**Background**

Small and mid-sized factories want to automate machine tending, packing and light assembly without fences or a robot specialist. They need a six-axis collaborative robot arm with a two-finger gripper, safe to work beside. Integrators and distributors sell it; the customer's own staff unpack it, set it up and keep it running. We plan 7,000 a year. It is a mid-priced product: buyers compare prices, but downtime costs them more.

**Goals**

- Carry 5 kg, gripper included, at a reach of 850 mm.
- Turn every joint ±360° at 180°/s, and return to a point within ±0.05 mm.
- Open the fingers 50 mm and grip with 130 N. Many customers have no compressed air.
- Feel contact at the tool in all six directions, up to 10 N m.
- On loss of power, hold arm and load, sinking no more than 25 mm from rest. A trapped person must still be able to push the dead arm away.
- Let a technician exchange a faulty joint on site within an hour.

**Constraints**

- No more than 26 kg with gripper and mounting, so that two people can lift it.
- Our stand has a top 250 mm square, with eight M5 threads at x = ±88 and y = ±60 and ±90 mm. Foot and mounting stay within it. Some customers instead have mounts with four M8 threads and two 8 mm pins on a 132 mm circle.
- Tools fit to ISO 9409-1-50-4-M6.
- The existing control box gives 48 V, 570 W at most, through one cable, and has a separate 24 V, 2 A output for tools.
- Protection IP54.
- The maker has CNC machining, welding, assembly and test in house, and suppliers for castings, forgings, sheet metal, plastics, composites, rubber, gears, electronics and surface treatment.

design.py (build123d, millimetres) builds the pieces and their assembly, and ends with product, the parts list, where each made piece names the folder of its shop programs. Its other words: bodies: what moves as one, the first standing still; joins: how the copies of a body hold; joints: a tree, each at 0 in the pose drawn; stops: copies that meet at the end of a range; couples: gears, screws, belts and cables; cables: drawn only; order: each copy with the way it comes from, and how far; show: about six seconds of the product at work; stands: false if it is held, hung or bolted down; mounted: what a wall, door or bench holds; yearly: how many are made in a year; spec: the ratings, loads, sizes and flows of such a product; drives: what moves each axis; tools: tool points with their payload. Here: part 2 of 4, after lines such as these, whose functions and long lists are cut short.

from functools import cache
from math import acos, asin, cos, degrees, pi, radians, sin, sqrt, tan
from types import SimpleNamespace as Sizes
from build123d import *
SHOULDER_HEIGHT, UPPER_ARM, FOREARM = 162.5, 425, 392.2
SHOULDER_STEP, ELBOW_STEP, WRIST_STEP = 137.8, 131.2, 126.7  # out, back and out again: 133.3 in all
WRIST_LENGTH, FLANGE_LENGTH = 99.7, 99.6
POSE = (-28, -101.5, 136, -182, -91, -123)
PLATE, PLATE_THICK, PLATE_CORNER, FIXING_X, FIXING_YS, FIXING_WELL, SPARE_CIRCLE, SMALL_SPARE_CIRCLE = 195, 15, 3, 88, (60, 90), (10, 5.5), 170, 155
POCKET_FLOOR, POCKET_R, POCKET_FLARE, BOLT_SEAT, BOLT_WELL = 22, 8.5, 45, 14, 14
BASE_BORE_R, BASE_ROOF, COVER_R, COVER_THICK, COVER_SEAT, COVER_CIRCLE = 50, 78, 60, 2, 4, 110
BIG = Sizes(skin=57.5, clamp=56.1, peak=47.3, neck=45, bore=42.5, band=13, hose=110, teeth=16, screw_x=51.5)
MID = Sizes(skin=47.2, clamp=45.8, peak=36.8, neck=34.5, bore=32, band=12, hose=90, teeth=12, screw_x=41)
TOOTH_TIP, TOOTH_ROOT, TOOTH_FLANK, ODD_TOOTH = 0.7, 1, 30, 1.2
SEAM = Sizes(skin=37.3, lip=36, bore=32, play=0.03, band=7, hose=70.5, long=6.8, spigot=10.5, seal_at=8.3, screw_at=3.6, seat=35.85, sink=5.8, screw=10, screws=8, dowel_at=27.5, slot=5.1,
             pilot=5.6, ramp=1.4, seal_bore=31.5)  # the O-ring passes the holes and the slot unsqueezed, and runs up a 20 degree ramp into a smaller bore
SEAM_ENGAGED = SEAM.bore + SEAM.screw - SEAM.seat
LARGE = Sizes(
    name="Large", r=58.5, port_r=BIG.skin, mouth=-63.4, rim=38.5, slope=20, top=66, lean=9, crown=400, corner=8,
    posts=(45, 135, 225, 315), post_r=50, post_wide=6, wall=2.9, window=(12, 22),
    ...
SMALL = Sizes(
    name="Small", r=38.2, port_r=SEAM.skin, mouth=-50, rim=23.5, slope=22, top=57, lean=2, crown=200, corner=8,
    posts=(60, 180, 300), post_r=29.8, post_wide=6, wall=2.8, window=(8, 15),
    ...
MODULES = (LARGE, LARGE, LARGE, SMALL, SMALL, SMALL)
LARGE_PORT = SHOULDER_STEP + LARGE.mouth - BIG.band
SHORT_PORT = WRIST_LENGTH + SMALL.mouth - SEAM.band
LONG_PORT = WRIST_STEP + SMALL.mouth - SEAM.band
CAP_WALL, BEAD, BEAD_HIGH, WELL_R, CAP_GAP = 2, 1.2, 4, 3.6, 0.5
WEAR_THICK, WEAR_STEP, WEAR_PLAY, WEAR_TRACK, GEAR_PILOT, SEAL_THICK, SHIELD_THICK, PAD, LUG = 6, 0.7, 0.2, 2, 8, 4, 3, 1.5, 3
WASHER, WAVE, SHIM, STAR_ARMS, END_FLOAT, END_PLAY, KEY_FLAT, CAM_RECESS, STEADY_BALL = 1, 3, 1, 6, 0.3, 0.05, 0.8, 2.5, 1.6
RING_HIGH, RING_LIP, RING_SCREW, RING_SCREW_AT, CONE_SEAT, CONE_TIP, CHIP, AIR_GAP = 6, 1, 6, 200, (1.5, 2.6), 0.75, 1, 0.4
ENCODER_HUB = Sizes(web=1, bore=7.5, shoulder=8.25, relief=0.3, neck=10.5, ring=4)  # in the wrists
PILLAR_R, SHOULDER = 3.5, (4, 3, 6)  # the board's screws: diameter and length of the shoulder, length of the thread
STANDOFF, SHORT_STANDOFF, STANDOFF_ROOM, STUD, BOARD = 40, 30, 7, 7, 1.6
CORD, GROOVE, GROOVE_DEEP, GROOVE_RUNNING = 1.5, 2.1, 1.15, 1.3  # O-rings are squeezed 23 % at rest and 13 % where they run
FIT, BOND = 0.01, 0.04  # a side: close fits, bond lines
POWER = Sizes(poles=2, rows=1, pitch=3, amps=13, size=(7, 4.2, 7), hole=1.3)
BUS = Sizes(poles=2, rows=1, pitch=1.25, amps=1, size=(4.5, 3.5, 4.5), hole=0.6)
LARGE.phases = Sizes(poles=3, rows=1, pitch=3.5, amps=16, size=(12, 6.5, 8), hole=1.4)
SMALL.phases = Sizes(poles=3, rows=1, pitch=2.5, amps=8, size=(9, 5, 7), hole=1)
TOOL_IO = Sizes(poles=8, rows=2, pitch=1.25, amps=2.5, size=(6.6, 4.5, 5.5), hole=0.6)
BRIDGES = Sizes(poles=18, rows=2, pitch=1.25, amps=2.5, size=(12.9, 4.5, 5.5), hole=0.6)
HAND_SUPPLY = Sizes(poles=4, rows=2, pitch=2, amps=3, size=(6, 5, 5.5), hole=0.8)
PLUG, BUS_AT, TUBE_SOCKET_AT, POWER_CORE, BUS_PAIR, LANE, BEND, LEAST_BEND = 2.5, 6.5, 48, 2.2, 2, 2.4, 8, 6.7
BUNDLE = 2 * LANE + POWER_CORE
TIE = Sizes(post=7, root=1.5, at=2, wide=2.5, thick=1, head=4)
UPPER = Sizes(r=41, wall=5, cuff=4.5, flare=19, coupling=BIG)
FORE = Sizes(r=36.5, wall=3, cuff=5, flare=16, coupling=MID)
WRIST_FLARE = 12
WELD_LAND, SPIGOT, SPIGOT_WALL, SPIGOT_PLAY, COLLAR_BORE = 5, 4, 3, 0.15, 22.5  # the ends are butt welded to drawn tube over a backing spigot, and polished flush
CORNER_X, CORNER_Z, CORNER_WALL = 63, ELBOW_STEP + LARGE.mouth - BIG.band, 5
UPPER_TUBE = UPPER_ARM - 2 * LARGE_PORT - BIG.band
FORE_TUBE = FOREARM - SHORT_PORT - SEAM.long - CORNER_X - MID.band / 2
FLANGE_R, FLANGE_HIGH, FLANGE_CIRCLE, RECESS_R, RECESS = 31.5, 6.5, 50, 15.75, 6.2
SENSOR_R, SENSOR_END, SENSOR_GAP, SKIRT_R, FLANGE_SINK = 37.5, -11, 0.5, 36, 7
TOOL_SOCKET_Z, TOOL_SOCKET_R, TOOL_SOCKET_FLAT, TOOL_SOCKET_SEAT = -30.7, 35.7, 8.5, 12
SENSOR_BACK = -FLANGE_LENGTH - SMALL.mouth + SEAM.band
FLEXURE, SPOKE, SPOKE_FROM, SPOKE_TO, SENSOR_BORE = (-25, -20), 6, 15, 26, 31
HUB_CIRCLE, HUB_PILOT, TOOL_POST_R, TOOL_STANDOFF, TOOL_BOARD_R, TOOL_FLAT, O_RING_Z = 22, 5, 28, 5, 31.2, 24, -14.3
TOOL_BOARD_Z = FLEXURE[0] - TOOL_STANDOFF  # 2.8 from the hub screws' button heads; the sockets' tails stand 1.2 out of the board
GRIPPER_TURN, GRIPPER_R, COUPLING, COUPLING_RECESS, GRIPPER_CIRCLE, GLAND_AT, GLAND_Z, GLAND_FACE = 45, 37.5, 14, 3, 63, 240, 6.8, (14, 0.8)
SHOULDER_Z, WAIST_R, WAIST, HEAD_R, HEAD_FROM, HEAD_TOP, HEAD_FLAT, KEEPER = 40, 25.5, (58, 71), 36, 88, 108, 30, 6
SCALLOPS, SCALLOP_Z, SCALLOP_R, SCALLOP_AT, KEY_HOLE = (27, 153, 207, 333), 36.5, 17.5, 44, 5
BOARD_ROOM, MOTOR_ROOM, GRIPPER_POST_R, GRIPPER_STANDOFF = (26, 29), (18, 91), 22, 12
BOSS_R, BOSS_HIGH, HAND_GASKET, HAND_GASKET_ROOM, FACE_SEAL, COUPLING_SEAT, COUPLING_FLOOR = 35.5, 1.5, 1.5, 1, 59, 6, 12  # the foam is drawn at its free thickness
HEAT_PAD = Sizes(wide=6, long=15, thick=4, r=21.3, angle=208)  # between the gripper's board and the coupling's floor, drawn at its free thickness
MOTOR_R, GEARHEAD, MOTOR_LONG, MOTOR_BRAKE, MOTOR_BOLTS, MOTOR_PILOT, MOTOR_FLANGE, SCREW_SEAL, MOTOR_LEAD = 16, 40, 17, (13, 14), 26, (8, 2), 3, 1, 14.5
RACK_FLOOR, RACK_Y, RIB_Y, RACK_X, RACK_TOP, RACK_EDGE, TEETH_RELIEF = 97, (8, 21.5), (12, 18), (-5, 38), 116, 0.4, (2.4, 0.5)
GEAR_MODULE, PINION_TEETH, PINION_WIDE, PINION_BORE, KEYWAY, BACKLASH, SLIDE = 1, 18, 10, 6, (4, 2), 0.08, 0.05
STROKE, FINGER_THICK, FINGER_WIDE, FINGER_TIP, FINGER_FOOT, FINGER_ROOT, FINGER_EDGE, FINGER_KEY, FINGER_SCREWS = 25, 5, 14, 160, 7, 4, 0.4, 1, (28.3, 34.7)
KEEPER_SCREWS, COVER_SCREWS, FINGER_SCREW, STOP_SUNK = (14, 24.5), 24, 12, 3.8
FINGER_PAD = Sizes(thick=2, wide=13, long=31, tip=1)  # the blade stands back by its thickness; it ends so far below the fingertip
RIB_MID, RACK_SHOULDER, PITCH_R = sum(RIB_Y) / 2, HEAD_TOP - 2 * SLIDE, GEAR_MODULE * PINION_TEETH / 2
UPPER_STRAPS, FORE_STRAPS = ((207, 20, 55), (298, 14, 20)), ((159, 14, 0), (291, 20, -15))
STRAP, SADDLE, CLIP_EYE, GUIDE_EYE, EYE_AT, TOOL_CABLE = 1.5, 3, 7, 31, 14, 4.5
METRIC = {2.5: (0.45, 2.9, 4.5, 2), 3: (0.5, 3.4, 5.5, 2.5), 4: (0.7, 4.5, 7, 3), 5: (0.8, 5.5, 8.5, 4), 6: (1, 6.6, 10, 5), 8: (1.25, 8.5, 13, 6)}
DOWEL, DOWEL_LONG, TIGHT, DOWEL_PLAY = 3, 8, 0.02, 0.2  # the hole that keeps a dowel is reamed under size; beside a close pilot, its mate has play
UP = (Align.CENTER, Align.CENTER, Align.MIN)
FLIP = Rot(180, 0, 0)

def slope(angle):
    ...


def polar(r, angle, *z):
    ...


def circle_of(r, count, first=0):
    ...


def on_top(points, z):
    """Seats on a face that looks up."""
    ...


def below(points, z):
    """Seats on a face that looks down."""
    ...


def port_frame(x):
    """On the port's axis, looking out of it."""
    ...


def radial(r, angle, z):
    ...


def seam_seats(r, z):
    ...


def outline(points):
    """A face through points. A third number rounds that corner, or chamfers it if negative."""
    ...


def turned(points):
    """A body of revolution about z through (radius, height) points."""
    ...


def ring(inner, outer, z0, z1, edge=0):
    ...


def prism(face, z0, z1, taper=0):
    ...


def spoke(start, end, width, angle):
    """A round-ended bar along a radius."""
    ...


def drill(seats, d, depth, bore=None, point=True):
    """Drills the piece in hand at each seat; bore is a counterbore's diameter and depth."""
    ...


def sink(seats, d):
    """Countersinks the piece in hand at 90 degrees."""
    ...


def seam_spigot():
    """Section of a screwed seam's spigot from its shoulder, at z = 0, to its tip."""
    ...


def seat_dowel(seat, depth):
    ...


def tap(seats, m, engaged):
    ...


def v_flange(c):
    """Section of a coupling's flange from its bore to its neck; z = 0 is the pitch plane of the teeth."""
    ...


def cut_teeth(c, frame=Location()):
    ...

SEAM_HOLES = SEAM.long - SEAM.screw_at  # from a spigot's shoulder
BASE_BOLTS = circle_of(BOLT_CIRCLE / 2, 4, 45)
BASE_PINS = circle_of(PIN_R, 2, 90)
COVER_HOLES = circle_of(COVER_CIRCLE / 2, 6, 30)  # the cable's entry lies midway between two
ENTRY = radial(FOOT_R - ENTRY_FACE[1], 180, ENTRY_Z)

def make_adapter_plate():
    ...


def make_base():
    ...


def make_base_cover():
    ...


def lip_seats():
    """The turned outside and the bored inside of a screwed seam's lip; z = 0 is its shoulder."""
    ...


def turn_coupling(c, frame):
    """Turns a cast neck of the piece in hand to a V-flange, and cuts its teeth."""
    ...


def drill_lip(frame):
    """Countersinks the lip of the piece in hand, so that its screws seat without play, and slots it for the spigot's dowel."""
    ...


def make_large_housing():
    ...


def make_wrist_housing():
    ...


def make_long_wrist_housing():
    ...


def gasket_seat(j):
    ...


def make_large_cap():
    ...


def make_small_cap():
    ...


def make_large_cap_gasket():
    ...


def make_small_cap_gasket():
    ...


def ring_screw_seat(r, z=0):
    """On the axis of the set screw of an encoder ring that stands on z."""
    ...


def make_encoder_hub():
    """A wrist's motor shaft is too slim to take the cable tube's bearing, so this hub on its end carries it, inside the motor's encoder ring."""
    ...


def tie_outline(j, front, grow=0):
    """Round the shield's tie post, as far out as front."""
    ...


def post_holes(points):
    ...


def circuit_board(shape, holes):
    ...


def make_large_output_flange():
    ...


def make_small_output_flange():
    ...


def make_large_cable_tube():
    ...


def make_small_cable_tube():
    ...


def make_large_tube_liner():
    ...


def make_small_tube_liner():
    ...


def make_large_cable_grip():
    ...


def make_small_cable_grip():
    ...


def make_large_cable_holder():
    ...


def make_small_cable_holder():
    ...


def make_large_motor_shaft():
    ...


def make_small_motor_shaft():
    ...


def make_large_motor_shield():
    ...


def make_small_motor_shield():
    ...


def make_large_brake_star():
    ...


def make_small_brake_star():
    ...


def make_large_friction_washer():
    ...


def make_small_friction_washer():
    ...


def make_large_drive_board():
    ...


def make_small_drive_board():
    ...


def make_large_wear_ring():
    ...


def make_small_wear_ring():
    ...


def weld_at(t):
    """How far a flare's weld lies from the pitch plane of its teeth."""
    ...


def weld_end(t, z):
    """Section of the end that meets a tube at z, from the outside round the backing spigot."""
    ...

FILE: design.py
def flare_section(t):
    """A tube's flared end; z = 0 is the pitch plane of the teeth."""
    c, bore = t.coupling, t.r - t.wall - SPIGOT_WALL
    face = -c.band / 2
    knee = face - t.flare - 2
    return [(bore, knee), (c.bore, knee + c.bore - bore), *v_flange(c), (c.skin, face, -0.3), (c.skin, face - t.cuff, 3), (t.r, face - t.flare, 8), *weld_end(t, -weld_at(t))]


def flare(t):
    with BuildPart() as end:
        add(turned(flare_section(t)))
        cut_teeth(t.coupling)
    return end.part


def make_upper_arm_flare():
    return flare(UPPER)


def make_forearm_flare():
    return flare(FORE)


def make_upper_arm_tube():
    return ring(UPPER.r - UPPER.wall, UPPER.r, weld_at(UPPER) - UPPER_TUBE, -weld_at(UPPER))


def make_forearm_tube():
    return ring(FORE.r - FORE.wall, FORE.r, WRIST_FLARE - FORE_TUBE, -weld_at(FORE))


COLLAR_DOWEL = radial(SEAM.bore, 180, SEAM_HOLES)


def wrist_collar_section():
    return [(COLLAR_BORE, SEAM.spigot, -0.5), *seam_spigot()[::-1], (SEAM.skin, 0), (SEAM.skin, -3), *weld_end(FORE, -WRIST_FLARE),
            (FORE.r - FORE.wall - SPIGOT_WALL, -8), (COLLAR_BORE, 0)]


def make_wrist_collar():
    """Drilled after welding, in a jig that holds the forearm by its teeth, which sets wrist 1 parallel to the elbow."""
    with BuildPart() as body:
        add(turned(wrist_collar_section()))
        tap(seam_seats(SEAM.bore, SEAM_HOLES), 3, SEAM_ENGAGED)
        seat_dowel(COLLAR_DOWEL, SEAM.bore - SEAM.dowel_at)
    return body.part


def corner_bend(inset):
    """A quarter turn that narrows from the elbow's diameter to the forearm's."""
    with BuildPart() as bend:
        for angle in (radians(a) for a in range(0, 91, 15)):
            across = Vector(BIG.skin * cos(angle), 0, MID.skin * sin(angle))
            with BuildSketch(Plane(origin=(CORNER_X * (1 - cos(angle)), 0, CORNER_Z * (1 - sin(angle))), x_dir=(0, 1, 0), z_dir=(across.Z, 0, -across.X))):
                Circle(across.length - inset)
        loft()
    return bend.part


CORNER_ENDS = ((BIG, Pos(0, 0, CORNER_Z)), (MID, port_frame(CORNER_X)))
SAND_STOCK = 1.5


def corner_core(prints):
    """The corner's hollow, with a core print through each neck."""
    with BuildPart() as core:
        add(corner_bend(CORNER_WALL))
        for _, frame in CORNER_ENDS:
            split(bisect_by=Plane(frame).offset(-CORNER_WALL), keep=Keep.BOTTOM)
        fillet(core.faces().filter_by(GeomType.PLANE).edges(), 2)
        for c, frame in CORNER_ENDS:
            add(frame * ring(0, c.bore - SAND_STOCK, -CORNER_WALL - 2, prints))
    return core.part


def make_elbow_corner():
    with BuildPart() as corner:
        add(corner_bend(0))
        for c, frame in CORNER_ENDS:
            add(frame * ring(0, c.peak + SAND_STOCK, 0, c.band / 2 + TOOTH_TIP + SAND_STOCK))
        add(corner_core(20), mode=Mode.SUBTRACT)
        for c, frame in CORNER_ENDS:
            turn_coupling(c, frame * Pos(0, 0, c.band / 2))
    return corner.part


# ---------------------------------------------------------------- sensor flange

FLANGE_BOLTS = circle_of(FLANGE_CIRCLE / 2, 4, 45)
FLANGE_PIN = (FLANGE_CIRCLE / 2, 0)
HUB_BOLTS = circle_of(HUB_CIRCLE / 2, 6)
HUB_PIN_AT = (HUB_CIRCLE / 2 + 1, 30)
HUB_PIN = polar(*HUB_PIN_AT)
TOOL_POSTS = circle_of(TOOL_POST_R, 4, 45)
SENSOR_LIP = Pos(0, 0, SENSOR_BACK) * FLIP
TOOL_PORT = radial(TOOL_SOCKET_R, 0, TOOL_SOCKET_Z)


def sensor_body_section():
    end, mouth = SENSOR_BACK - SEAM.long, [(r, SENSOR_BACK - z) for r, z in lip_seats()[1][3::-1]]
    return [*mouth, (SEAM.lip, end, -0.3), (SEAM.lip, SENSOR_BACK), (SENSOR_R, SENSOR_BACK, -0.3), (SENSOR_R, SENSOR_END, -1.2), (SENSOR_BORE, SENSOR_END, -0.8),
            (SENSOR_BORE, FLEXURE[1]), (HUB_PILOT, FLEXURE[1], -0.4), (HUB_PILOT, FLEXURE[0]), (SEAM.seal_bore, FLEXURE[0])]


def flexure_windows():
    """Four windows leave four spokes, which carry the strain gauges"""
    with BuildSketch() as windows:
        Circle(SPOKE_TO)
        Circle(SPOKE_FROM, mode=Mode.SUBTRACT)
        for angle in (45, 135):
            Rectangle(2 * SENSOR_R, SPOKE, rotation=angle, mode=Mode.SUBTRACT)
        fillet(windows.vertices().filter_by(lambda v: abs(v.Y) > 1), 3.2)
    return windows.faces()


def hub_slot():
    """The pilot centres the tool flange, and the dowel only clocks it"""
    r, angle = HUB_PIN_AT
    return spoke(r - DOWEL_PLAY, r + DOWEL_PLAY, DOWEL + 2 * FIT, angle)


def make_sensor_body():
    with BuildPart() as body:
        add(turned(sensor_body_section()))
        add([prism(window, *FLEXURE) for window in (*flexure_windows(), hub_slot())], mode=Mode.SUBTRACT)
        for points, d in ((HUB_BOLTS, METRIC[4][1]), (TOOL_POSTS, 3)):
            drill(below(points, FLEXURE[0]), d, FLEXURE[1] - FLEXURE[0], point=False)
        with Locations(TOOL_PORT):
            Box(TOOL_SOCKET_FLAT, SENSOR_R, 5, align=UP, mode=Mode.SUBTRACT)
            Cylinder(TOOL_SOCKET_SEAT / 2, 5, align=UP, mode=Mode.SUBTRACT)
        drill([TOOL_PORT], 10, 6, point=False)  # M10 x 1 for the tool socket, whose plug passes through it
        drill_lip(SENSOR_LIP)
    return body.part


def tool_flange_section():
    boss, back, skirt = SENSOR_BORE - SENSOR_GAP, FLEXURE[1] + 2.5, SENSOR_END + SENSOR_GAP
    groove, low, high = SENSOR_BORE - 1.6, O_RING_Z - 1.35, O_RING_Z + 1.35
    return [(0, FLEXURE[1] - 3), (HUB_PILOT - FIT, FLEXURE[1] - 3, -0.5), (HUB_PILOT - FIT, FLEXURE[1]), (SPOKE_FROM, FLEXURE[1]), (SPOKE_FROM, back), (boss, back, -0.4),
            (boss, low), (groove, low), (groove, high), (boss, high), (boss, skirt), (SKIRT_R, skirt), (SKIRT_R, -FLANGE_HIGH, -1), (FLANGE_R - FIT, -FLANGE_HIGH),
            (FLANGE_R - FIT, 0, -0.6), (0, 0)]


def make_tool_flange():
    with BuildPart() as flange:
        add(turned(tool_flange_section()))
        add(turned([(0, -RECESS), (RECESS_R, -RECESS), (RECESS_R, -0.4), (RECESS_R + 0.4, 0), (0, 0)]), mode=Mode.SUBTRACT)  # 31.5 H7
        tap(on_top(FLANGE_BOLTS, 0), 6, 8.5)
        drill(on_top([FLANGE_PIN], 0), 5.8, RECESS + 1, (6 + FIT, RECESS))  # 6 H7
        sink(on_top([*FLANGE_BOLTS, FLANGE_PIN], 0), FLANGE_SINK)
        tap(below(HUB_BOLTS, FLEXURE[1]), 4, 7)
        seat_dowel(Pos(*HUB_PIN, FLEXURE[1]) * FLIP, DOWEL_LONG / 2)
    return flange.part


def tool_board_outline():
    with BuildSketch() as board:
        Circle(TOOL_BOARD_R)
        with PolarLocations(TOOL_FLAT, 2, angular_range=180):  # the leads of the tool socket and of the gauges pass here
            Rectangle(20, 100, align=(Align.MIN, Align.CENTER), mode=Mode.SUBTRACT)
    return board.face()


def make_tool_board():
    return circuit_board(tool_board_outline(), post_holes(TOOL_POSTS))


# ---------------------------------------------------------------- gripper

COUPLING_BOLTS = circle_of(FLANGE_CIRCLE / 2, 4)
COUPLING_PIN = polar(FLANGE_CIRCLE / 2, -GRIPPER_TURN)
GRIPPER_BOLTS = [polar(GRIPPER_CIRCLE / 2, angle) for angle in SCALLOPS]
GRIPPER_PIN_AT = (GRIPPER_CIRCLE / 2, 60)
GRIPPER_PIN = polar(*GRIPPER_PIN_AT)
GRIPPER_POSTS = circle_of(GRIPPER_POST_R, 2, 90)
MOTOR_HOLES = circle_of(MOTOR_BOLTS / 2, 4, 45)
KEEPER_HOLES = [(side * KEEPER_SCREWS[0], KEEPER_SCREWS[1]) for side in (-1, 1)]
HEAD_HOLES = [*KEEPER_HOLES, *[(x, -y) for x, y in KEEPER_HOLES], *circle_of(COVER_SCREWS, 2)]
STOP_PINS = circle_of(RIB_MID + 0.5, 2, -90)
FINGER_HOLES = [(x, -RIB_MID) for x in FINGER_SCREWS]
BOSS_TOP = COUPLING + BOSS_HIGH
BOSS_ROOF = BOSS_TOP + HAND_GASKET_ROOM
FACE_GROOVE = [(FACE_SEAL + CORD + side * GROOVE) / 2 for side in (-1, 1)]
GLAND = radial(GRIPPER_R - GLAND_FACE[1], GLAND_AT, GLAND_Z)


def gripper_coupling_section():
    """The boss centres the body outside all screws, and squeezes its gasket by a third once the rim has closed."""
    pilot, recess = BOSS_R - 4 * FIT, FLANGE_R + 3 * FIT  # 63 F8 on the h8 spigot of ISO 9409-1
    return [(MOTOR_ROOM[0], 0), (recess, 0), (recess, -COUPLING_RECESS, -0.4), (GRIPPER_R, -COUPLING_RECESS, -0.8), (GRIPPER_R, COUPLING, -0.4), (pilot, COUPLING),
            (pilot, BOSS_TOP, -0.3), (BOARD_ROOM[0], BOSS_TOP, -0.2), (BOARD_ROOM[0], COUPLING_FLOOR), (MOTOR_ROOM[0], COUPLING_FLOOR, -0.4)]


def make_gripper_coupling():
    with BuildPart() as coupling:
        add(turned(gripper_coupling_section()))
        add(ring(*FACE_GROOVE, 0, GROOVE_DEEP), mode=Mode.SUBTRACT)  # its O-ring lies on the tool flange, round the screws and the pin
        drill(on_top(COUPLING_BOLTS, BOSS_TOP), METRIC[6][1], BOSS_TOP, (11, BOSS_TOP - COUPLING_SEAT), point=False)
        drill(below([COUPLING_PIN], 0), 5.8, 7.5, (6 - TIGHT, 6.5))
        tap(on_top(GRIPPER_BOLTS, BOSS_TOP), 5, 9)
        seat_dowel(Pos(*GRIPPER_PIN, BOSS_TOP), DOWEL_LONG / 2)
        drill([radial(GRIPPER_R, GLAND_AT, GLAND_Z)], *GLAND_FACE, point=False)
        drill([GLAND], 9, GRIPPER_R - MOTOR_ROOM[0] + 1, (10, 5.2))  # M10 x 1 for the cable's feed-through, whose plug passes through it
    return coupling.part


def make_gripper_gasket():
    with BuildPart() as gasket:
        with BuildSketch():
            Circle(BOSS_R - 0.2)
            Circle(BOARD_ROOM[0] - 0.1, mode=Mode.SUBTRACT)
            add([spoke(GRIPPER_CIRCLE / 2, GRIPPER_R, 5.1, angle) for angle in SCALLOPS], mode=Mode.SUBTRACT)
            add(spoke(GRIPPER_PIN_AT[0], GRIPPER_R, DOWEL + 0.5, GRIPPER_PIN_AT[1]), mode=Mode.SUBTRACT)
        extrude(amount=HAND_GASKET)
    return gasket.part


def gripper_body_section():
    return [(BOARD_ROOM[0], BOSS_ROOF, -0.2), (BOSS_R, BOSS_ROOF), (BOSS_R, COUPLING, -0.3), (GRIPPER_R, COUPLING, -0.4),
            (GRIPPER_R, SHOULDER_Z, 10), (WAIST_R, WAIST[0], 14), (WAIST_R, WAIST[1], 14), (HEAD_R, HEAD_FROM, 14),
            (HEAD_R, HEAD_TOP), (MOTOR_PILOT[0], HEAD_TOP), (MOTOR_PILOT[0], MOTOR_ROOM[1], -0.4), MOTOR_ROOM, (MOTOR_ROOM[0], BOARD_ROOM[1], -0.5), BOARD_ROOM]


def make_gripper_body():
    with BuildPart() as body:
        add(turned(gripper_body_section()))
        with Locations([polar(SCALLOP_AT, angle, SCALLOP_Z) for angle in SCALLOPS]):
            Cylinder(SCALLOP_R, sum(WAIST) / 2 - SCALLOP_Z, align=UP, mode=Mode.SUBTRACT)
        for side in (1, -1):
            with Locations((0, side * (HEAD_FLAT + 10), WAIST[1])):
                Box(100, 20, 60, align=UP, mode=Mode.SUBTRACT)
            with Locations((0, side * (RACK_Y[0] - 0.3 + RACK_Y[1]) / 2, RACK_FLOOR)):
                Box(100, RACK_Y[1] - RACK_Y[0] + 0.3, 20, align=UP, mode=Mode.SUBTRACT)
        drill(on_top([(0, 0)], HEAD_TOP), 2 * (PITCH_R + GEAR_MODULE) + 1, HEAD_TOP - RACK_FLOOR, point=False)
        sink(on_top([(0, 0)], RACK_FLOOR), 2 * MOTOR_PILOT[0] + 0.8)  # leads the shaft seal in
        drill(on_top(MOTOR_HOLES, HEAD_TOP), METRIC[3][1], HEAD_TOP - MOTOR_ROOM[1], (6, HEAD_TOP - MOTOR_ROOM[1] - MOTOR_FLANGE), point=False)
        tap(on_top(HEAD_HOLES, HEAD_TOP), 3, 5.2)
        for seat in on_top(STOP_PINS, RACK_FLOOR):
            seat_dowel(seat, STOP_SUNK)
        drill(below(GRIPPER_BOLTS, COUPLING), METRIC[5][1], SCALLOP_Z - COUPLING, point=False)
        drill(on_top(GRIPPER_BOLTS, RACK_FLOOR), KEY_HOLE, RACK_FLOOR - WAIST[1] + 3)  # at half stroke a long key reaches all four screws
        drill(below([GRIPPER_PIN], BOSS_ROOF), DOWEL - 0.2, DOWEL_LONG / 2 + 1.5, (DOWEL + 2 * FIT, DOWEL_LONG / 2 + 0.5))
        tap(below(GRIPPER_POSTS, BOARD_ROOM[1]), 3, STUD)
    return body.part


def make_rack_keeper():
    with BuildPart() as keeper:
        with BuildSketch(Plane.XY.offset(HEAD_TOP)):
            Circle(HEAD_R)
            with Locations((0, RIB_Y[1] + 0.2)):
                Rectangle(100, HEAD_FLAT - RIB_Y[1] - 0.2, align=(Align.CENTER, Align.MIN), mode=Mode.INTERSECT)
        extrude(amount=KEEPER)
        fillet(keeper.edges().filter_by(Axis.Z), 1.5)
        chamfer(keeper.faces().sort_by(Axis.Z)[-1].edges(), 1)
        drill(on_top(KEEPER_HOLES, HEAD_TOP + KEEPER), METRIC[3][1], KEEPER, (6, 3.2))
    return keeper.part


def make_pinion_cover():
    with BuildPart() as cover:
        with BuildSketch(Plane.XY.offset(HEAD_TOP)) as plan:
            Circle(HEAD_R)
            Rectangle(100, 2 * (RIB_Y[0] - SLIDE), mode=Mode.INTERSECT)
            fillet(plan.vertices().filter_by(lambda v: abs(v.Y) > 1), 1.5)
        extrude(amount=KEEPER)
        chamfer(cover.faces().sort_by(Axis.Z)[-1].edges(), 1)
        drill(on_top(circle_of(COVER_SCREWS, 2), HEAD_TOP + KEEPER), METRIC[3][1], KEEPER, (6, 3.2))
    return cover.part


RACK_GAPS = [(k + 0.5) * pi * GEAR_MODULE for k in range(-2, 10)]


def rack_section():
    back = SLIDE - RACK_Y[1]
    return [(back, RACK_FLOOR), (-RACK_Y[0], RACK_FLOOR), (-RACK_Y[0], RACK_SHOULDER), (-RIB_Y[0], RACK_SHOULDER), (-RIB_Y[0], RACK_TOP), (-RIB_Y[1], RACK_TOP),
            (-RIB_Y[1], RACK_SHOULDER), (back, RACK_SHOULDER)]


def make_rack():
    flank, deep = slope(20), 1.25 * GEAR_MODULE
    half = pi * GEAR_MODULE / 4 + BACKLASH / 2
    with BuildPart() as rack:
        with BuildSketch(Plane.YZ.offset(RACK_X[0])):
            Polygon(*rack_section(), align=None)
        extrude(amount=RACK_X[1] - RACK_X[0])
        chamfer(rack.faces().filter_by(Axis.X).edges(), RACK_EDGE)
        with Locations((0, -RACK_Y[0] - TEETH_RELIEF[0], RACK_SHOULDER - TEETH_RELIEF[1])):  # keeps the hard teeth off the cover
            Box(100, 5, 5, align=(Align.CENTER, Align.MIN, Align.MIN), mode=Mode.SUBTRACT)
        with BuildSketch(Plane.XY.offset(RACK_FLOOR)):
            with Locations([(x, -PITCH_R) for x in RACK_GAPS]):
                Polygon((deep * flank - half, -deep), (half - deep * flank, -deep), (half + deep * flank, deep), (-half - deep * flank, deep), align=None)
        extrude(amount=HEAD_TOP - RACK_FLOOR, mode=Mode.SUBTRACT)
        with BuildSketch(Plane.XY.offset(RACK_FLOOR)):  # the stop pin's groove ends the stroke both ways
            with Locations((STROKE / 2, STOP_PINS[0][1])):
                SlotOverall(STROKE + DOWEL, DOWEL + 0.4)
        extrude(amount=3, mode=Mode.SUBTRACT)
        tap(on_top(FINGER_HOLES, RACK_TOP), 3, FINGER_SCREW - FINGER_FOOT)
    return rack.part


def make_pinion():
    base, root, tip = PITCH_R * cos(radians(20)), PITCH_R - 1.25 * GEAR_MODULE, PITCH_R + GEAR_MODULE
    involute = lambda r: tan(acos(base / r)) - acos(base / r)
    half = lambda r: degrees((pi * GEAR_MODULE / 2 - BACKLASH) / 2 / PITCH_R + involute(PITCH_R) - involute(r))
    radii = [base + (tip - base) * k / 4 for k in range(5)]
    with BuildSketch() as tooth:
        with BuildLine():
            for side in (1, -1):
                Spline([polar(r, side * half(r)) for r in radii])
                Line(polar(base, side * half(base)), (0, 0))
            ThreePointArc(polar(tip, -half(tip)), (tip, 0), polar(tip, half(tip)))
        make_face()
    with BuildPart() as pinion:
        with BuildSketch():
            Circle(root)
            with PolarLocations(0, PINION_TEETH):
                add(tooth.sketch)
            Circle(PINION_BORE / 2 + 2 * FIT, mode=Mode.SUBTRACT)
            Rectangle(*KEYWAY, align=(Align.MIN, Align.CENTER), mode=Mode.SUBTRACT)  # keyway, DIN 6885
        extrude(amount=PINION_WIDE)
    return pinion.part


def finger_foot():
    y = -RIB_Y[1] - 1.5
    return [(STROKE, y, 1), (RACK_X[1], y, 1), (RACK_X[1], -FINGER_WIDE / 2, 3), (STROKE + FINGER_PAD.thick + FINGER_THICK + FINGER_ROOT + 0.5, FINGER_WIDE / 2, 1), (STROKE, FINGER_WIDE / 2, 1)]


def finger_blade():
    front = STROKE + FINGER_PAD.thick
    back = front + FINGER_THICK
    return [(front, -FINGER_WIDE / 2, 0.5), (back, -FINGER_WIDE / 2, 1), (back, FINGER_WIDE / 2, 1), (front, FINGER_WIDE / 2, 0.5)]

def make_finger():
    foot = RACK_TOP + FINGER_FOOT
    with BuildPart() as finger:
        with Locations((STROKE, 0, RACK_TOP - FINGER_KEY)):
            Box(50, 50, FINGER_KEY + FINGER_FOOT, align=UP)
        add(prism(outline(finger_blade()), foot, FINGER_TIP))
        fillet(finger.faces().filter_by(Axis.Z).sort_by(Axis.Z)[1].inner_wires()[0].edges(), FINGER_ROOT)
        chamfer(finger.faces().sort_by(Axis.Z)[-1].edges(), FINGER_EDGE)
        add(prism(outline(finger_foot()), RACK_TOP - FINGER_KEY, FINGER_TIP), mode=Mode.INTERSECT)
        with Locations((STROKE, -RIB_MID, RACK_TOP - FINGER_KEY)):  # keys the finger to the rack's rib
            Box(100, RIB_Y[1] - RIB_Y[0] + 4 * FIT, FINGER_KEY, align=UP, mode=Mode.SUBTRACT)
        drill(on_top(FINGER_HOLES, foot), METRIC[3][1], FINGER_FOOT)
    return finger.part


# ---------------------------------------------------------------- bought parts

def socket_head(section, m, top, key):
    with BuildPart() as screw:
        add(turned(section))
        with BuildSketch(Plane.XY.offset(top)):
            RegularPolygon(key / 2, 6, major_radius=False)
        extrude(amount=-0.55 * top, mode=Mode.SUBTRACT)
    return screw.part


def cap_screw(m, long):
    _, _, head, key = METRIC[m]
    return socket_head([(0, -long), (m / 2, -long, -0.12 * m), (m / 2, 0), (head / 2, 0), (head / 2, m, -0.08 * m), (0, m)], m, m, key)


def button_screw(long, m=3, key=2):
    head, high = 0.95 * m, 0.55 * m
    return socket_head([(0, -long), (m / 2, -long, -0.12 * m), (m / 2, 0), (head, 0), (head, 0.25), (0.8 * m, 0.3 * m), (0.45 * m, high), (0, high)], m, high, key)


def flush_screw(section, key, deep):
    with BuildPart() as screw:
        add(turned(section))
        with BuildSketch():
            RegularPolygon(key / 2, 6, major_radius=False)
        extrude(amount=-deep, mode=Mode.SUBTRACT)
    return screw.part


def set_screw(long, tip=2.28):
    return flush_screw([(0, -long), (1.5, -long, tip / 2 - 1.5), (1.5, 0), (0, 0)], 1.5, 2.3)


def sunk_screw(long):
    return flush_screw([(0, -long), (1.5, -long, -0.36), (1.5, -1.25), (2.75, 0), (0, 0)], 2, 0.9)


def shoulder_screw(shoulder):
    d, _, thread = SHOULDER
    return socket_head([(0, -shoulder - thread), (1.5, -shoulder - thread, -0.36), (1.5, -shoulder), (d / 2 - FIT / 2, -shoulder, -0.2), (d / 2 - FIT / 2, 0), (3.5, 0), (3.5, 3, -0.3), (0, 3)], 3, 3, 2)


def dowel(d, long):
    return ring(0, d / 2, 0, long, 0.3)


def standoff_thread(long):
    return min(STUD - 0.4, long - 1)


def standoff(long):
    with BuildPart() as post:
        with BuildSketch():
            RegularPolygon(2.5, 6, major_radius=False)
        extrude(amount=long)
        add(turned([(0, -STUD), (1.5, -STUD, -0.3), (1.5, 0), (0, 0)]))
        drill(on_top([(0, 0)], long), 3, standoff_thread(long), point=False)
    return post.part


def raceway(j, r):
    """The V-groove of a crossed roller race at radius r, from the output side inward."""
    z, half = (j.race + j.brim - 4) / 2, 0.45 * (j.gear_r - j.spline_r) - 1.7
    return [(r, z - half), (r + half, z), (r, z + half)]


def outer_race(j):
    with BuildPart() as race:
        add(turned([(j.spline_r + 0.05, j.brim - 3), (j.gear_r - FIT, j.brim - 3), (j.gear_r - FIT, j.race, -0.4), (j.spline_r + 0.05, j.race), *raceway(j, j.spline_r + 0.05)]))
        drill(below(circle_of(*j.brim_bolts), j.race), METRIC[j.thread][1], j.brim - j.race)
        drill(on_top([j.gear_dowel], j.brim), DOWEL + DOWEL_PLAY, DOWEL_LONG)
    return race.part


def circular_spline(j):
    """The rigid gear ring with the inner race and its rollers."""
    with BuildPart() as spline:
        add(turned([(j.flex_r + 0.05, j.gear_face), (j.spline_r - FIT, j.gear_face, -0.4), *raceway(j, j.spline_r - FIT), (j.spline_r - FIT, j.brim - 4), (j.flex_r + 1.2, j.brim - 4),
                    (j.flex_r + 1.2, j.race), (j.flex_r + 0.05, j.race)]))
        drill(below(circle_of(*j.out_bolts), j.gear_face), j.thread, 2.5 * j.thread)
        drill(below([j.dowel], j.gear_face), DOWEL + DOWEL_PLAY, DOWEL_LONG / 2 + 0.5)  # the pilot centres the flange; the dowel only lines its screws up
    return spline.part


def flexspline(j):
    with BuildPart() as hat:
        add(turned([(j.flex_r - 0.8, j.cam[0]), (j.flex_r, j.cam[0]), (j.flex_r, j.brim - 1.6, 1), (j.spline_r + 2, j.brim - 1.6), (j.spline_r + 2, j.brim - 3), (j.gear_r - FIT, j.brim - 3),
                    (j.gear_r - FIT, j.brim, -0.6), (j.spline_r + 2, j.brim), (j.spline_r + 2, j.brim - 0.8), (j.flex_r - 0.8, j.brim - 0.8, 1.8)]))
        drill(on_top(circle_of(*j.brim_bolts), j.brim), METRIC[j.thread][1], 3)
        drill(on_top([j.gear_dowel], j.brim), DOWEL + 0.1, 3)
    return hat.part


def wave_generator(j):
    r, (low, high) = j.flex_r - 0.85, j.cam
    ball = 0.18 * r
    with BuildPart() as cam:
        add(turned([(0, low + CAM_RECESS), (r - 1.2 - ball, low + CAM_RECESS), (r - 1.2 - ball, low + 1.5), (r - 1.2, low + 1.5), (r - 1.2, low), (r, low), (r, high), (r - 1.2, high), (r - 1.2, high - 1.5),
                    (r - 1.2 - ball, high - 1.5), (r - 1.2 - ball, high), (0, high)]))
        with BuildSketch(Plane.XY.offset(low)):
            Circle(j.cam_r)
            with Locations((j.cam_flat + FIT, 0)):
                Rectangle(5, 30, align=(Align.MIN, Align.CENTER), mode=Mode.SUBTRACT)
        extrude(amount=high - low, mode=Mode.SUBTRACT)
    return cam.part


def stator(j):
    (low, high), bore, turns = j.stack, j.rotor_r + 0.5, (j.rotor_r + 1.5, j.stator_r - 2.5)
    return turned([(bore, low), (turns[0], low), (turns[0], low - j.end_turns, 2), (turns[1], low - j.end_turns, 2), (turns[1], low), (j.stator_r - BOND, low, -0.4),
                   (j.stator_r - BOND, high), (turns[1], high), (turns[1], high + j.end_turns, 2), (turns[0], high + j.end_turns, 2), (turns[0], high), (bore, high)])


def rotor(j):
    return ring(j.rotor_seat, j.rotor_r, j.stack[0] - 0.5, j.stack[1] + 0.5, 0.3)


def inner_ring(j):
    return ring(j.shaft_r, j.inner_ring / 2, 0, j.bearing_wide, 0.3)


def outer_ring(j):
    return ring(j.inner_ring / 2 + 0.25, j.bearing_r, 0, j.bearing_wide, 0.3)


def steady_ring(j, inner, outer, ball, mode):
    with BuildPart() as race:
        add(ring(inner, outer, j.steady_z, j.steady_z + j.steady_wide, 0.2))
        with Locations((0, 0, j.steady_z + j.steady_wide / 2)):
            Torus((j.tube_r + j.steady_r) / 2, ball / 2, mode=mode)  # the row of balls is drawn as one ring
    return race.part


def steady_inner_ring(j):
    return steady_ring(j, j.tube_r, j.tube_r + 1, STEADY_BALL + 2 * FIT, Mode.SUBTRACT)


def steady_outer_ring(j):
    return steady_ring(j, j.tube_r + 1.25, j.steady_r, STEADY_BALL, Mode.ADD)


def lip_seal(shaft, seat, wide):
    """Its lip and its case are drawn a little into shaft and seat."""
    return turned([(shaft - 0.04, 0.2 * wide), (shaft + 1, 0.2 * wide), (shaft + 1.4, wide - 1), (seat - 1, wide - 1), (seat - 1, 0), (seat + 0.04, 0), (seat + 0.04, wide, -0.4),
                   (shaft + 0.7, wide), (shaft - 0.04, 0.45 * wide)])


def circlip(j, r):
    with BuildPart() as clip:
        with BuildSketch():
            with Locations((0.4, 0)):
                Circle(r + 2)
            with Locations([(-r - 1.3, side * 2.4) for side in (-1, 1)]):
                Circle(1.9)
                Circle(0.8, mode=Mode.SUBTRACT)
            Circle(r - j.clip_deep, mode=Mode.SUBTRACT)
            Rectangle(30, 1.4, align=(Align.MAX, Align.CENTER), mode=Mode.SUBTRACT)
        extrude(amount=j.clip[1])
    return clip.part


def wave_spring(j):
    return ring(j.shaft_r + 0.2, j.washer_r - 0.5, 0, WAVE)  # five turns, crest to crest, drawn as a plain tube of the fitted height


def clutch_shim(j):
    return ring(j.shaft_r + 0.05, j.washer_r, 0, SHIM)  # the pack that sets the slip torque, drawn as one ring of its usual thickness


def bearing_shim(j):
    """Lies on the rear bearing's outer ring and sets the rotor's end play, so that the shield takes the wave generator's thrust and the encoder keeps its gap."""
    return ring(j.shim_bore / 2, j.bearing_r - 0.1, 0, END_FLOAT - END_PLAY)


def pin_bush(j):
    """Guides the pin with 0.02 a side; the solenoid's nose leaves it 0.25."""
    return ring(j.pin / 2 + 2 * FIT, j.pin_bush / 2 + FIT, 0, LUG, 0.2)


def solenoid(j):
    wide, long, high = j.coil
    with BuildPart() as coil:
        with Locations((0, j.coil_y + long / 2, j.shield + PAD)):
            Box(wide, long, high, align=UP)
        with BuildSketch(Plane.XY.offset(j.shield + PAD)):
            with Locations((0, j.ears[0][1])):
                SlotCenterToCenter(2 * j.ears[1][0], 5.5)
        extrude(amount=2)
        drill(on_top(j.ears, j.shield + PAD + 2), METRIC[2.5][1], 2)
        add(radial(j.coil_y, 90, j.pin_z) * turned([(0, 0), (j.pin / 2 + 0.25, 0), (j.pin / 2 + 0.25, 1), (j.pin / 2 + 1.1, 1), (j.pin / 2 + 1.1, long - 2), (0, long - 2)]), mode=Mode.SUBTRACT)
    return coil.part


def brake_pin(j):
    """The solenoid's plunger, drawn pulled back: the brake is released."""
    tip, back = j.star[1] + 0.6 - j.coil_y, j.coil[1] - 2
    return turned([(0, tip), (j.pin / 2, tip, -0.4), (j.pin / 2, 1 + j.stroke), (j.pin / 2 + 1, 1 + j.stroke), (j.pin / 2 + 1, back), (0, back)])


def grommet(j):
    r, low = j.lead / 2, j.sleeve + 0.3
    return turned([(r + 0.15, low - 0.8), (r + 1.3, low - 0.8, 0.4), (r + 1.3, low), (r + 0.84, low), (r + 1.04, j.shield), (r + 2, j.shield), (r + 2, j.shield + 1, 0.6), (r + 0.15, j.shield + 1)])


def encoder_ring(j, seat, lip):
    """A cup whose lip lies on the end of its shaft, which sets the air gap. Its set screw frees it for repairs."""
    with BuildPart() as hub:
        add(turned([(seat, 0, -0.3), (j.ring_r, 0, -0.3), (j.ring_r, RING_HIGH, -0.3), (lip, RING_HIGH, 0.5), (lip, RING_HIGH - RING_LIP), (seat, RING_HIGH - RING_LIP)]))
        drill([ring_screw_seat(j.ring_r)], 3, j.ring_r - seat + 0.5)
    return hub.part


def hub_ring():
    """A wrist's motor encoder ring. It is bonded onto its hub, and its lip shuts the bearing in."""
    seat, lip, top = ENCODER_HUB.neck + 2 * FIT, ENCODER_HUB.shoulder, SMALL.ring_face
    low = top - ENCODER_HUB.ring
    return turned([(seat, low, -0.3), (SMALL.ring_r, low, -0.3), (SMALL.ring_r, top, -0.3), (lip, top), (lip, top - RING_LIP), (seat, top - RING_LIP)])


def cable_tie(j):
    front, low = j.riser + POWER_CORE / 2, j.shield + TIE.at
    with BuildPart() as tie:
        add(prism(tie_outline(j, front, TIE.thick), low, low + TIE.wide))
        with Locations((j.flat + 1, (BUNDLE + TIE.head) / 2, low + TIE.wide / 2)):
            Box(TIE.head, TIE.head - TIE.thick, TIE.head)
        add(prism(tie_outline(j, front), low, low + TIE.wide), mode=Mode.SUBTRACT)
    return tie.part


def read_head():
    with BuildPart() as chip:
        Box(5, 5, CHIP, align=UP)
    return chip.part


def header(kind):
    long, wide, high = kind.size
    with BuildPart() as shroud:
        Box(long, wide, high, align=UP)
        with Locations((0, 0, 2)):
            Box(long - 1.4, wide - 1.4, high, align=UP, mode=Mode.SUBTRACT)
            with Locations((long / 2 - 1.8, wide / 2)):  # keyway
                Box(1.5, 2, high, align=UP, mode=Mode.SUBTRACT)
    return shroud.part


def plug(kind):
    long, wide, high = kind.size
    with BuildPart() as body:
        with Locations((0, 0, 2)):
            Box(long - 1.4, wide - 1.4, high - 2, align=UP)
            with Locations((long / 2 - 1.8, wide / 2 - 0.5)):  # key
                Box(1.4, 1, high - 2, align=UP)
        with Locations((0, 0, high)):
            Box(long, wide, PLUG, align=UP)
    return body.part


def feed_through(m, thread, flats, relief, cable):
    """An overmoulded cable end: thread, hexagon and bend relief."""
    with BuildPart() as gland:
        with BuildSketch():
            RegularPolygon(flats / 2, 6, major_radius=False)
        extrude(amount=4)
        add(turned([(0, -thread), (m / 2, -thread, -0.4), (m / 2, 4), (cable / 2 + 1, relief, 0.6), (0, relief)]))
        Hole(cable / 2)
    return gland.part


def tool_socket():
    return turned([(0, -4.5), (5, -4.5, -0.4), (5, 0), (5.7, 0), (5.7, 1.5), (4.5, 1.5), (4.5, 10, 1.5), (0, 10)])


def strain_gauge():
    """Four grids lie at each root of the spoke, where it bends most; they make two full bridges."""
    with BuildPart() as foil:
        Box(9, 4.5, 0.3, align=UP)
    return foil.part


def o_ring(bore, cord=CORD):
    with BuildPart() as seal:
        Torus((bore + cord) / 2, cord / 2)
    return seal.part


def gear_motor():
    face, (brake_r, brake) = MOTOR_ROOM[1], MOTOR_BRAKE
    back, pilot, nose = face - GEARHEAD - MOTOR_LONG, MOTOR_PILOT[0] - 2 * FIT, face + MOTOR_PILOT[1]
    with BuildPart() as motor:
        add(turned([(0, back - brake), (brake_r, back - brake, -0.5), (brake_r, back), (MOTOR_R, back), (MOTOR_R, face, -0.5), (pilot, face), (pilot, nose, -0.3),
                    (3.03, nose), (3.03, face - 8), (0, face - 8)]))
        drill(on_top(MOTOR_HOLES, face), 3, 6)
    return motor.part


def gear_motor_shaft():
    with BuildPart() as shaft:
        add(ring(0, PINION_BORE / 2, MOTOR_ROOM[1] - 7.95, HEAD_TOP - 1, 0.4))
        with Locations((0, 0, RACK_FLOOR + 1.5)):
            Box(3.8, 2, 8, align=(Align.MIN, Align.CENTER, Align.MIN))
    return shaft.part


def gripper_board_outline():
    with BuildSketch() as board:
        Circle(BOARD_ROOM[0] - 0.5)
        add(spoke(MOTOR_LEAD, BOARD_ROOM[0], 4, 0), mode=Mode.SUBTRACT)  # the motor's lead slips in from the side
    return board.face()


def make_gripper_board():
    return circuit_board(gripper_board_outline(), post_holes(GRIPPER_POSTS))


def heat_pad():
    """Lies on the board's ground pour beside the motor's bridge, and leads its heat into the coupling."""
    with BuildPart() as pad:
        with BuildSketch(Plane.XY.offset(BOARD)), PolarLocations(HEAT_PAD.r, 1, HEAT_PAD.angle):
            Rectangle(HEAT_PAD.wide, HEAT_PAD.long)
        extrude(amount=HEAT_PAD.thick)
    return pad.part


def finger_pad():
    """Glued to the finger's blade, it brings the gripping face forward to the stroke's end."""
    with BuildPart() as rubber:
        with Locations((STROKE, 0, FINGER_TIP - FINGER_PAD.tip - FINGER_PAD.long)):
            Box(FINGER_PAD.thick, FINGER_PAD.wide, FINGER_PAD.long, align=(Align.MIN, Align.CENTER, Align.MIN))
    return rubber.part


def strap_line(r, grow):
    """Round the tube and over the clip's saddle."""
    reach = 10 + degrees(acos(r / (r + SADDLE)))
    with BuildSketch() as line:
        with BuildLine():
            ThreePointArc(polar(r + grow, reach), (-r - grow, 0), polar(r + grow, -reach))
            ThreePointArc(polar(r + SADDLE + grow, -10), (r + SADDLE + grow, 0), polar(r + SADDLE + grow, 10))
            for side in (1, -1):
                Line(polar(r + grow, side * reach), polar(r + SADDLE + grow, side * 10))
        make_face()
    return line.face()


def strap(t, wide):
    with BuildPart() as webbing:
        add(prism(strap_line(t.r, STRAP), -wide / 2, wide / 2))
        add(prism(strap_line(t.r, 0), -wide / 2, wide / 2), mode=Mode.SUBTRACT)
    return webbing.part


def cable_clip(t, eye):
    """A saddle that lies under the strap, with an eye beside the strap."""
    outer, inner, high = (12, 5, 10) if eye == GUIDE_EYE else (5.5, 3, 8)
    with BuildPart() as clip:
        add(prism(strap_line(t.r, 0), -13, EYE_AT + 8))
        with Locations((t.r * cos(radians(23)), 0, 0)):
            Box(200, 200, 100, align=(Align.MAX, Align.CENTER, Align.CENTER), mode=Mode.SUBTRACT)
        with BuildSketch(Plane.XY.offset(EYE_AT - high / 2)):
            add(spoke(t.r, t.r + eye, outer, 0))
            with Locations((t.r + eye, 0), (t.r + 3, 0)):
                Circle(outer)
            with Locations((t.r + eye, 0)):
                Circle(inner, mode=Mode.SUBTRACT)
        extrude(amount=high)
        Hole(t.r)
    return clip.part


# ---------------------------------------------------------------- the pose

def next_wrist(output, distance):
    return output * Pos(0, 0, -distance) * port_frame(0)


FOOT = Pos(0, 0, PLATE_THICK)
OUT_1 = FOOT * Pos(0, 0, SHOULDER_HEIGHT)
J1 = OUT_1 * Rot(0, 0, POSE[0])
OUT_2 = J1 * port_frame(SHOULDER_STEP)
J2 = OUT_2 * Rot(0, 0, POSE[1] + 90)
J3 = J2 * Pos(UPPER_ARM, 0, 0) * Rot(0, 0, 180)
OUT_3 = J3 * Rot(0, 0, 180 + POSE[2])
CORNER = OUT_3 * Pos(0, 0, -ELBOW_STEP)
J4 = CORNER * Pos(FOREARM, 0, 0) * Rot(0, 180, 0)
OUT_4 = J4 * Rot(0, 0, -90 - POSE[3])
J5 = next_wrist(OUT_4, WRIST_STEP)
OUT_5 = J5 * Rot(0, 0, -POSE[4])
J6 = next_wrist(OUT_5, WRIST_LENGTH)
OUT_6 = J6 * Rot(0, 0, 180 - POSE[5])
TOOL = OUT_6 * Pos(0, 0, -FLANGE_LENGTH) * FLIP
HAND = TOOL * Rot(0, 0, GRIPPER_TURN)
JOINTS, OUTPUTS = (J1, J2, J3, J4, J5, J6), (OUT_1, OUT_2, OUT_3, OUT_4, OUT_5, OUT_6)
LARGE.at, SMALL.at, LARGE.out, SMALL.out = JOINTS[:3], JOINTS[3:], OUTPUTS[:3], OUTPUTS[3:]
SHAFTS = [joint * Rot(0, 0, RING_SCREW_AT) for joint in JOINTS]  # the set screws face the low side of the housing's rim
LARGE.shafts, SMALL.shafts = SHAFTS[:3], SHAFTS[3:]
UPPER_GRIPS = [joint * Rot(0, 0, TUBE_SOCKET_AT) * Pos(0, 0, j.grips[1]) for j, joint in zip(MODULES, JOINTS)]
LOWER_GRIPS = [out * Rot(0, 0, bearing) * Pos(0, 0, j.grips[0]) for j, out, bearing in zip(MODULES, OUTPUTS, (0, 180, 0, 180, 180, 180))]
TUBE_ENDS = [joint * port_frame(LARGE_PORT + BIG.band / 2) * FLIP for joint in (J2, J3)]
WIDE_SEAMS = [*[out * Pos(0, 0, LARGE.mouth - BIG.band / 2) for out in LARGE.out], *TUBE_ENDS]
CLAMPS = [seam * Rot(0, 0, turn) for seam, turn in zip(WIDE_SEAMS, (POSE[0], 0, 0, 0, 0))]
FORE_SEAM = CORNER * port_frame(CORNER_X + MID.band / 2) * FLIP
LIPS = [J4 * port_frame(SHORT_PORT), J5 * port_frame(LONG_PORT), J6 * port_frame(SHORT_PORT), TOOL * SENSOR_LIP]
UPPER_CLIPS = [J2 * port_frame(x) * Rot(0, 0, bearing) for x, _, bearing in UPPER_STRAPS]
FORE_CLIPS = [CORNER * port_frame(x) * Rot(0, 0, bearing) for x, _, bearing in FORE_STRAPS]
BASE_ENTRY, HAND_ENTRY = FOOT * ENTRY, HAND * GLAND
HALVES = (Rot(0, 0, 0), Rot(0, 0, 180))
TOOL_BOARD, HAND_BOARD = TOOL * Pos(0, 0, TOOL_BOARD_Z) * FLIP, HAND * Pos(0, 0, BOARD_ROOM[1] - GRIPPER_STANDOFF) * FLIP
GAUGE_R, GAUGE_ANGLES = (SPOKE_FROM + SPOKE_TO) / 2, range(45, 360, 90)
GAUGES = [Rot(0, 0, angle) * Pos(GAUGE_R, 0, -TOOL_STANDOFF) for angle in GAUGE_ANGLES]


def lying(kind, bearing, start):
    """The seat of a side-entry socket on its board; it opens toward the bearing."""
    return Pos(0, 0, BOARD + kind.size[1] / 2) * Rot(0, 0, bearing) * port_frame(start) * Rot(0, 0, -90)


TOOL_POWER, TOOL_BUS, TOOL_OUTLET, TOOL_GAUGES = lying(POWER, 0, -18.5), lying(BUS, 90, -18), lying(TOOL_IO, 0, 7), lying(BRIDGES, 90, 9)
HAND_INLET, HAND_OUTLET = lying(HAND_SUPPLY, -GLAND_AT, -5), Pos(3, -11, BOARD)


def spread(piece, frames, seats=(Location(),)):
    return [frame * seat * piece for frame in frames for seat in seats]


def levels(*heights):
    return [Pos(0, 0, z) for z in heights]


def posts(j, long):
    return [Pos(x, y, j.shield) for x, y, size in j.cap_posts if size == long]


def on_board(j, seats):
    return [Pos(0, 0, j.board_top) * seat for seat in seats]


def cap_seats(j, lift=0):
    return [Pos(x, y, j.shield + long + CAP_WALL + lift) for x, y, long in j.cap_posts]


def in_all_joints(piece, seats, frames=JOINTS):
    return [frame * seat * piece for j, frame in zip(MODULES, frames) for seat in seats(j)]


if __name__ == "__main__":
    assembly = Compound(children=[
        Location() * make_adapter_plate(),  # Adapter plate-1
        FOOT * make_base(),  # Base-1
        FOOT * Pos(0, 0, COVER_SEAT - COVER_THICK) * make_base_cover(),  # Base cover-1
        FOOT * Pos(0, 0, COVER_SEAT + GROOVE_DEEP / 2) * o_ring(101),  # Base seal-1
        *spread(button_screw(6), [FOOT], below(COVER_HOLES, COVER_SEAT - COVER_THICK)),  # Base cover screw
        *spread(dowel(8, 20), [FOOT], on_top(BASE_PINS, -12)),  # Base pin
        *spread(cap_screw(8, 25), [FOOT], on_top(BASE_BOLTS, BOLT_SEAT)),  # Base bolt
        BASE_ENTRY * feed_through(16, 8, 19, 36, 10),  # Base connector-1
        *spread(make_large_housing(), LARGE.at),  # Large housing
        *spread(make_wrist_housing(), (J4, J6)),  # Wrist housing
        J5 * make_long_wrist_housing(),  # Long wrist housing-1
        *spread(make_large_cap(), LARGE.at),  # Large cap
        *spread(make_large_cap_gasket(), LARGE.at, [gasket_seat(LARGE)]),  # Large cap gasket
        *spread(make_large_wear_ring(), LARGE.at),  # Large wear ring
        *spread(make_large_output_flange(), LARGE.out),  # Large output flange
        *spread(o_ring(LARGE.seal_bore), LARGE.out, levels(LARGE.seal_z)),  # Large output seal
        *spread(cap_screw(LARGE.thread, LARGE.out_screw), LARGE.out, below(circle_of(*LARGE.out_bolts), LARGE.out_seat)),  # Large flange screw
        *spread(make_large_cable_tube(), LARGE.shafts),  # Large cable tube
        *spread(lip_seal(LARGE.nose_r, LARGE.nose_r + 3, LARGE.nose_seal), LARGE.out, below([(0, 0)], LARGE.gear_face - 0.5)),  # Large gear seal
        *spread(circular_spline(LARGE), LARGE.out),  # Large circular spline
        *spread(outer_race(LARGE), LARGE.at),  # Large outer race
        *spread(flexspline(LARGE), LARGE.at),  # Large flexspline
        *spread(wave_generator(LARGE), LARGE.shafts),  # Large wave generator
        *spread(circlip(LARGE, LARGE.cam_r), LARGE.shafts, levels(LARGE.cam_clip)),  # Large gear circlip
        *spread(cap_screw(LARGE.thread, LARGE.brim_screw), LARGE.at, below(circle_of(*LARGE.brim_bolts), LARGE.race)),  # Large gear screw
        *spread(lip_seal(LARGE.shaft_r, LARGE.seal_r, SEAL_THICK), LARGE.at, levels(LARGE.hub)),  # Large motor seal
        *spread(make_large_motor_shaft(), LARGE.shafts),  # Large motor shaft
        *spread(steady_inner_ring(LARGE), LARGE.at),  # Large tube bearing inner ring
        *spread(steady_outer_ring(LARGE), LARGE.at),  # Large tube bearing outer ring
        *spread(make_large_tube_liner(), LARGE.at),  # Large tube liner
        *spread(make_large_cable_holder(), LARGE.at),  # Large cable holder
        *spread(make_large_cable_grip(), UPPER_GRIPS[:3] + LOWER_GRIPS[:3]),  # Large cable grip
        *spread(cable_tie(LARGE), LARGE.at),  # Large cable tie
        *spread(inner_ring(LARGE), LARGE.at, levels(LARGE.front, LARGE.rear)),  # Large bearing inner ring
        *spread(outer_ring(LARGE), LARGE.at, levels(LARGE.front, LARGE.rear)),  # Large bearing outer ring
        *spread(bearing_shim(LARGE), LARGE.at, levels(LARGE.rear + LARGE.bearing_wide)),  # Large bearing shim
        *spread(stator(LARGE), LARGE.at),  # Large stator
        *spread(rotor(LARGE), LARGE.at),  # Large rotor
        *spread(make_large_motor_shield(), LARGE.at),  # Large motor shield
        *spread(grommet(LARGE), LARGE.at, [Pos(*LARGE.lead_hole)]),  # Large grommet
        *spread(circlip(LARGE, LARGE.shaft_r), LARGE.shafts, levels(*LARGE.clips)),  # Large circlip
        *spread(make_large_friction_washer(), LARGE.shafts, levels(LARGE.star_z - WASHER, LARGE.spring_z - WASHER)),  # Large friction washer
        *spread(clutch_shim(LARGE), LARGE.at, levels(LARGE.spring_z + WAVE)),  # Large clutch shim
        *spread(make_large_brake_star(), LARGE.at, levels(LARGE.star_z)),  # Large brake star
        *spread(wave_spring(LARGE), LARGE.at, levels(LARGE.spring_z)),  # Large wave spring
        *spread(solenoid(LARGE), LARGE.at),  # Large brake solenoid
        *spread(brake_pin(LARGE), LARGE.at, [radial(LARGE.coil_y, 90, LARGE.pin_z)]),  # Large brake pin
        *spread(pin_bush(LARGE), LARGE.at, [radial(LARGE.lug_y, 90, LARGE.pin_z)]),  # Large pin bush
        *spread(encoder_ring(LARGE, LARGE.shaft_r + 2 * FIT, LARGE.shaft_bore), LARGE.shafts, levels(LARGE.motor_ring)),  # Large motor encoder ring
        *spread(make_large_drive_board(), LARGE.at, levels(LARGE.board)),  # Large drive board
        *spread(encoder_ring(LARGE, LARGE.tube_r, LARGE.tube_bore), LARGE.shafts, levels(LARGE.out_ring)),  # Large output encoder ring
        *spread(header(LARGE.phases), LARGE.at, on_board(LARGE, LARGE.motor_seats)),  # Large socket
        *spread(plug(LARGE.phases), LARGE.at, on_board(LARGE, LARGE.motor_seats)),  # Large plug
        *spread(make_small_cap(), SMALL.at),  # Small cap
        *spread(make_small_cap_gasket(), SMALL.at, [gasket_seat(SMALL)]),  # Small cap gasket
        *spread(make_small_wear_ring(), SMALL.at),  # Small wear ring
        *spread(make_small_output_flange(), SMALL.out),  # Small output flange
        *spread(o_ring(SMALL.seal_bore), SMALL.out, levels(SMALL.seal_z)),  # Small output seal
        *spread(cap_screw(SMALL.thread, SMALL.out_screw), SMALL.out, below(circle_of(*SMALL.out_bolts), SMALL.out_seat)),  # Small flange screw
        *spread(make_small_cable_tube(), SMALL.shafts),  # Small cable tube
        *spread(lip_seal(SMALL.nose_r, SMALL.nose_r + 3, SMALL.nose_seal), SMALL.out, below([(0, 0)], SMALL.gear_face - 0.5)),  # Small gear seal
        *spread(circular_spline(SMALL), SMALL.out),  # Small circular spline
        *spread(outer_race(SMALL), SMALL.at),  # Small outer race
        *spread(flexspline(SMALL), SMALL.at),  # Small flexspline
        *spread(wave_generator(SMALL), SMALL.shafts),  # Small wave generator
        *spread(circlip(SMALL, SMALL.cam_r), SMALL.shafts, levels(SMALL.cam_clip)),  # Small gear circlip
        *spread(cap_screw(SMALL.thread, SMALL.brim_screw), SMALL.at, below(circle_of(*SMALL.brim_bolts), SMALL.race)),  # Small gear screw
        *spread(lip_seal(SMALL.shaft_r, SMALL.seal_r, SEAL_THICK), SMALL.at, levels(SMALL.hub)),  # Small motor seal
        *spread(make_small_motor_shaft(), SMALL.shafts),  # Small motor shaft
        *spread(steady_inner_ring(SMALL), SMALL.at),  # Small tube bearing inner ring
        *spread(steady_outer_ring(SMALL), SMALL.at),  # Small tube bearing outer ring
        *spread(make_small_tube_liner(), SMALL.at),  # Small tube liner
        *spread(make_small_cable_holder(), SMALL.at),  # Small cable holder
        *spread(make_small_cable_grip(), UPPER_GRIPS[3:] + LOWER_GRIPS[3:]),  # Small cable grip
        *spread(cable_tie(SMALL), SMALL.at),  # Small cable tie
        *spread(make_encoder_hub(), SMALL.shafts),  # Encoder hub
        *spread(inner_ring(SMALL), SMALL.at, levels(SMALL.front, SMALL.rear)),  # Small bearing inner ring
        *spread(outer_ring(SMALL), SMALL.at, levels(SMALL.front, SMALL.rear)),  # Small bearing outer ring
        *spread(bearing_shim(SMALL), SMALL.at, levels(SMALL.rear + SMALL.bearing_wide)),  # Small bearing shim
        *spread(stator(SMALL), SMALL.at),  # Small stator
        *spread(rotor(SMALL), SMALL.at),  # Small rotor
        *spread(make_small_motor_shield(), SMALL.at),  # Small motor shield
        *spread(grommet(SMALL), SMALL.at, [Pos(*SMALL.lead_hole)]),  # Small grommet
        *spread(circlip(SMALL, SMALL.shaft_r), SMALL.shafts, levels(*SMALL.clips)),  # Small circlip
        *spread(make_small_friction_washer(), SMALL.shafts, levels(SMALL.star_z - WASHER, SMALL.spring_z - WASHER)),  # Small friction washer
        *spread(clutch_shim(SMALL), SMALL.at, levels(SMALL.spring_z + WAVE)),  # Small clutch shim
        *spread(make_small_brake_star(), SMALL.at, levels(SMALL.star_z)),  # Small brake star
        *spread(wave_spring(SMALL), SMALL.at, levels(SMALL.spring_z)),  # Small wave spring
        *spread(solenoid(SMALL), SMALL.at),  # Small brake solenoid
        *spread(brake_pin(SMALL), SMALL.at, [radial(SMALL.coil_y, 90, SMALL.pin_z)]),  # Small brake pin
        *spread(pin_bush(SMALL), SMALL.at, [radial(SMALL.lug_y, 90, SMALL.pin_z)]),  # Small pin bush
        *spread(hub_ring(), SMALL.shafts),  # Small motor encoder ring
        *spread(make_small_drive_board(), SMALL.at, levels(SMALL.board)),  # Small drive board
        *spread(encoder_ring(SMALL, SMALL.tube_r, SMALL.tube_bore), SMALL.shafts, levels(SMALL.out_ring)),  # Small output encoder ring
        *spread(header(SMALL.phases), SMALL.at, on_board(SMALL, SMALL.motor_seats)),  # Small socket
        *spread(plug(SMALL.phases), SMALL.at, on_board(SMALL, SMALL.motor_seats)),  # Small plug
        *[out * Pos(*j.dowel, j.gear_face - DOWEL_LONG / 2) * dowel(DOWEL, DOWEL_LONG) for j, out in zip(MODULES, OUTPUTS)],  # Flange dowel
        *in_all_joints(dowel(DOWEL, DOWEL_LONG), lambda j: on_top([j.gear_dowel], j.deck - DOWEL_LONG)),  # Gear dowel
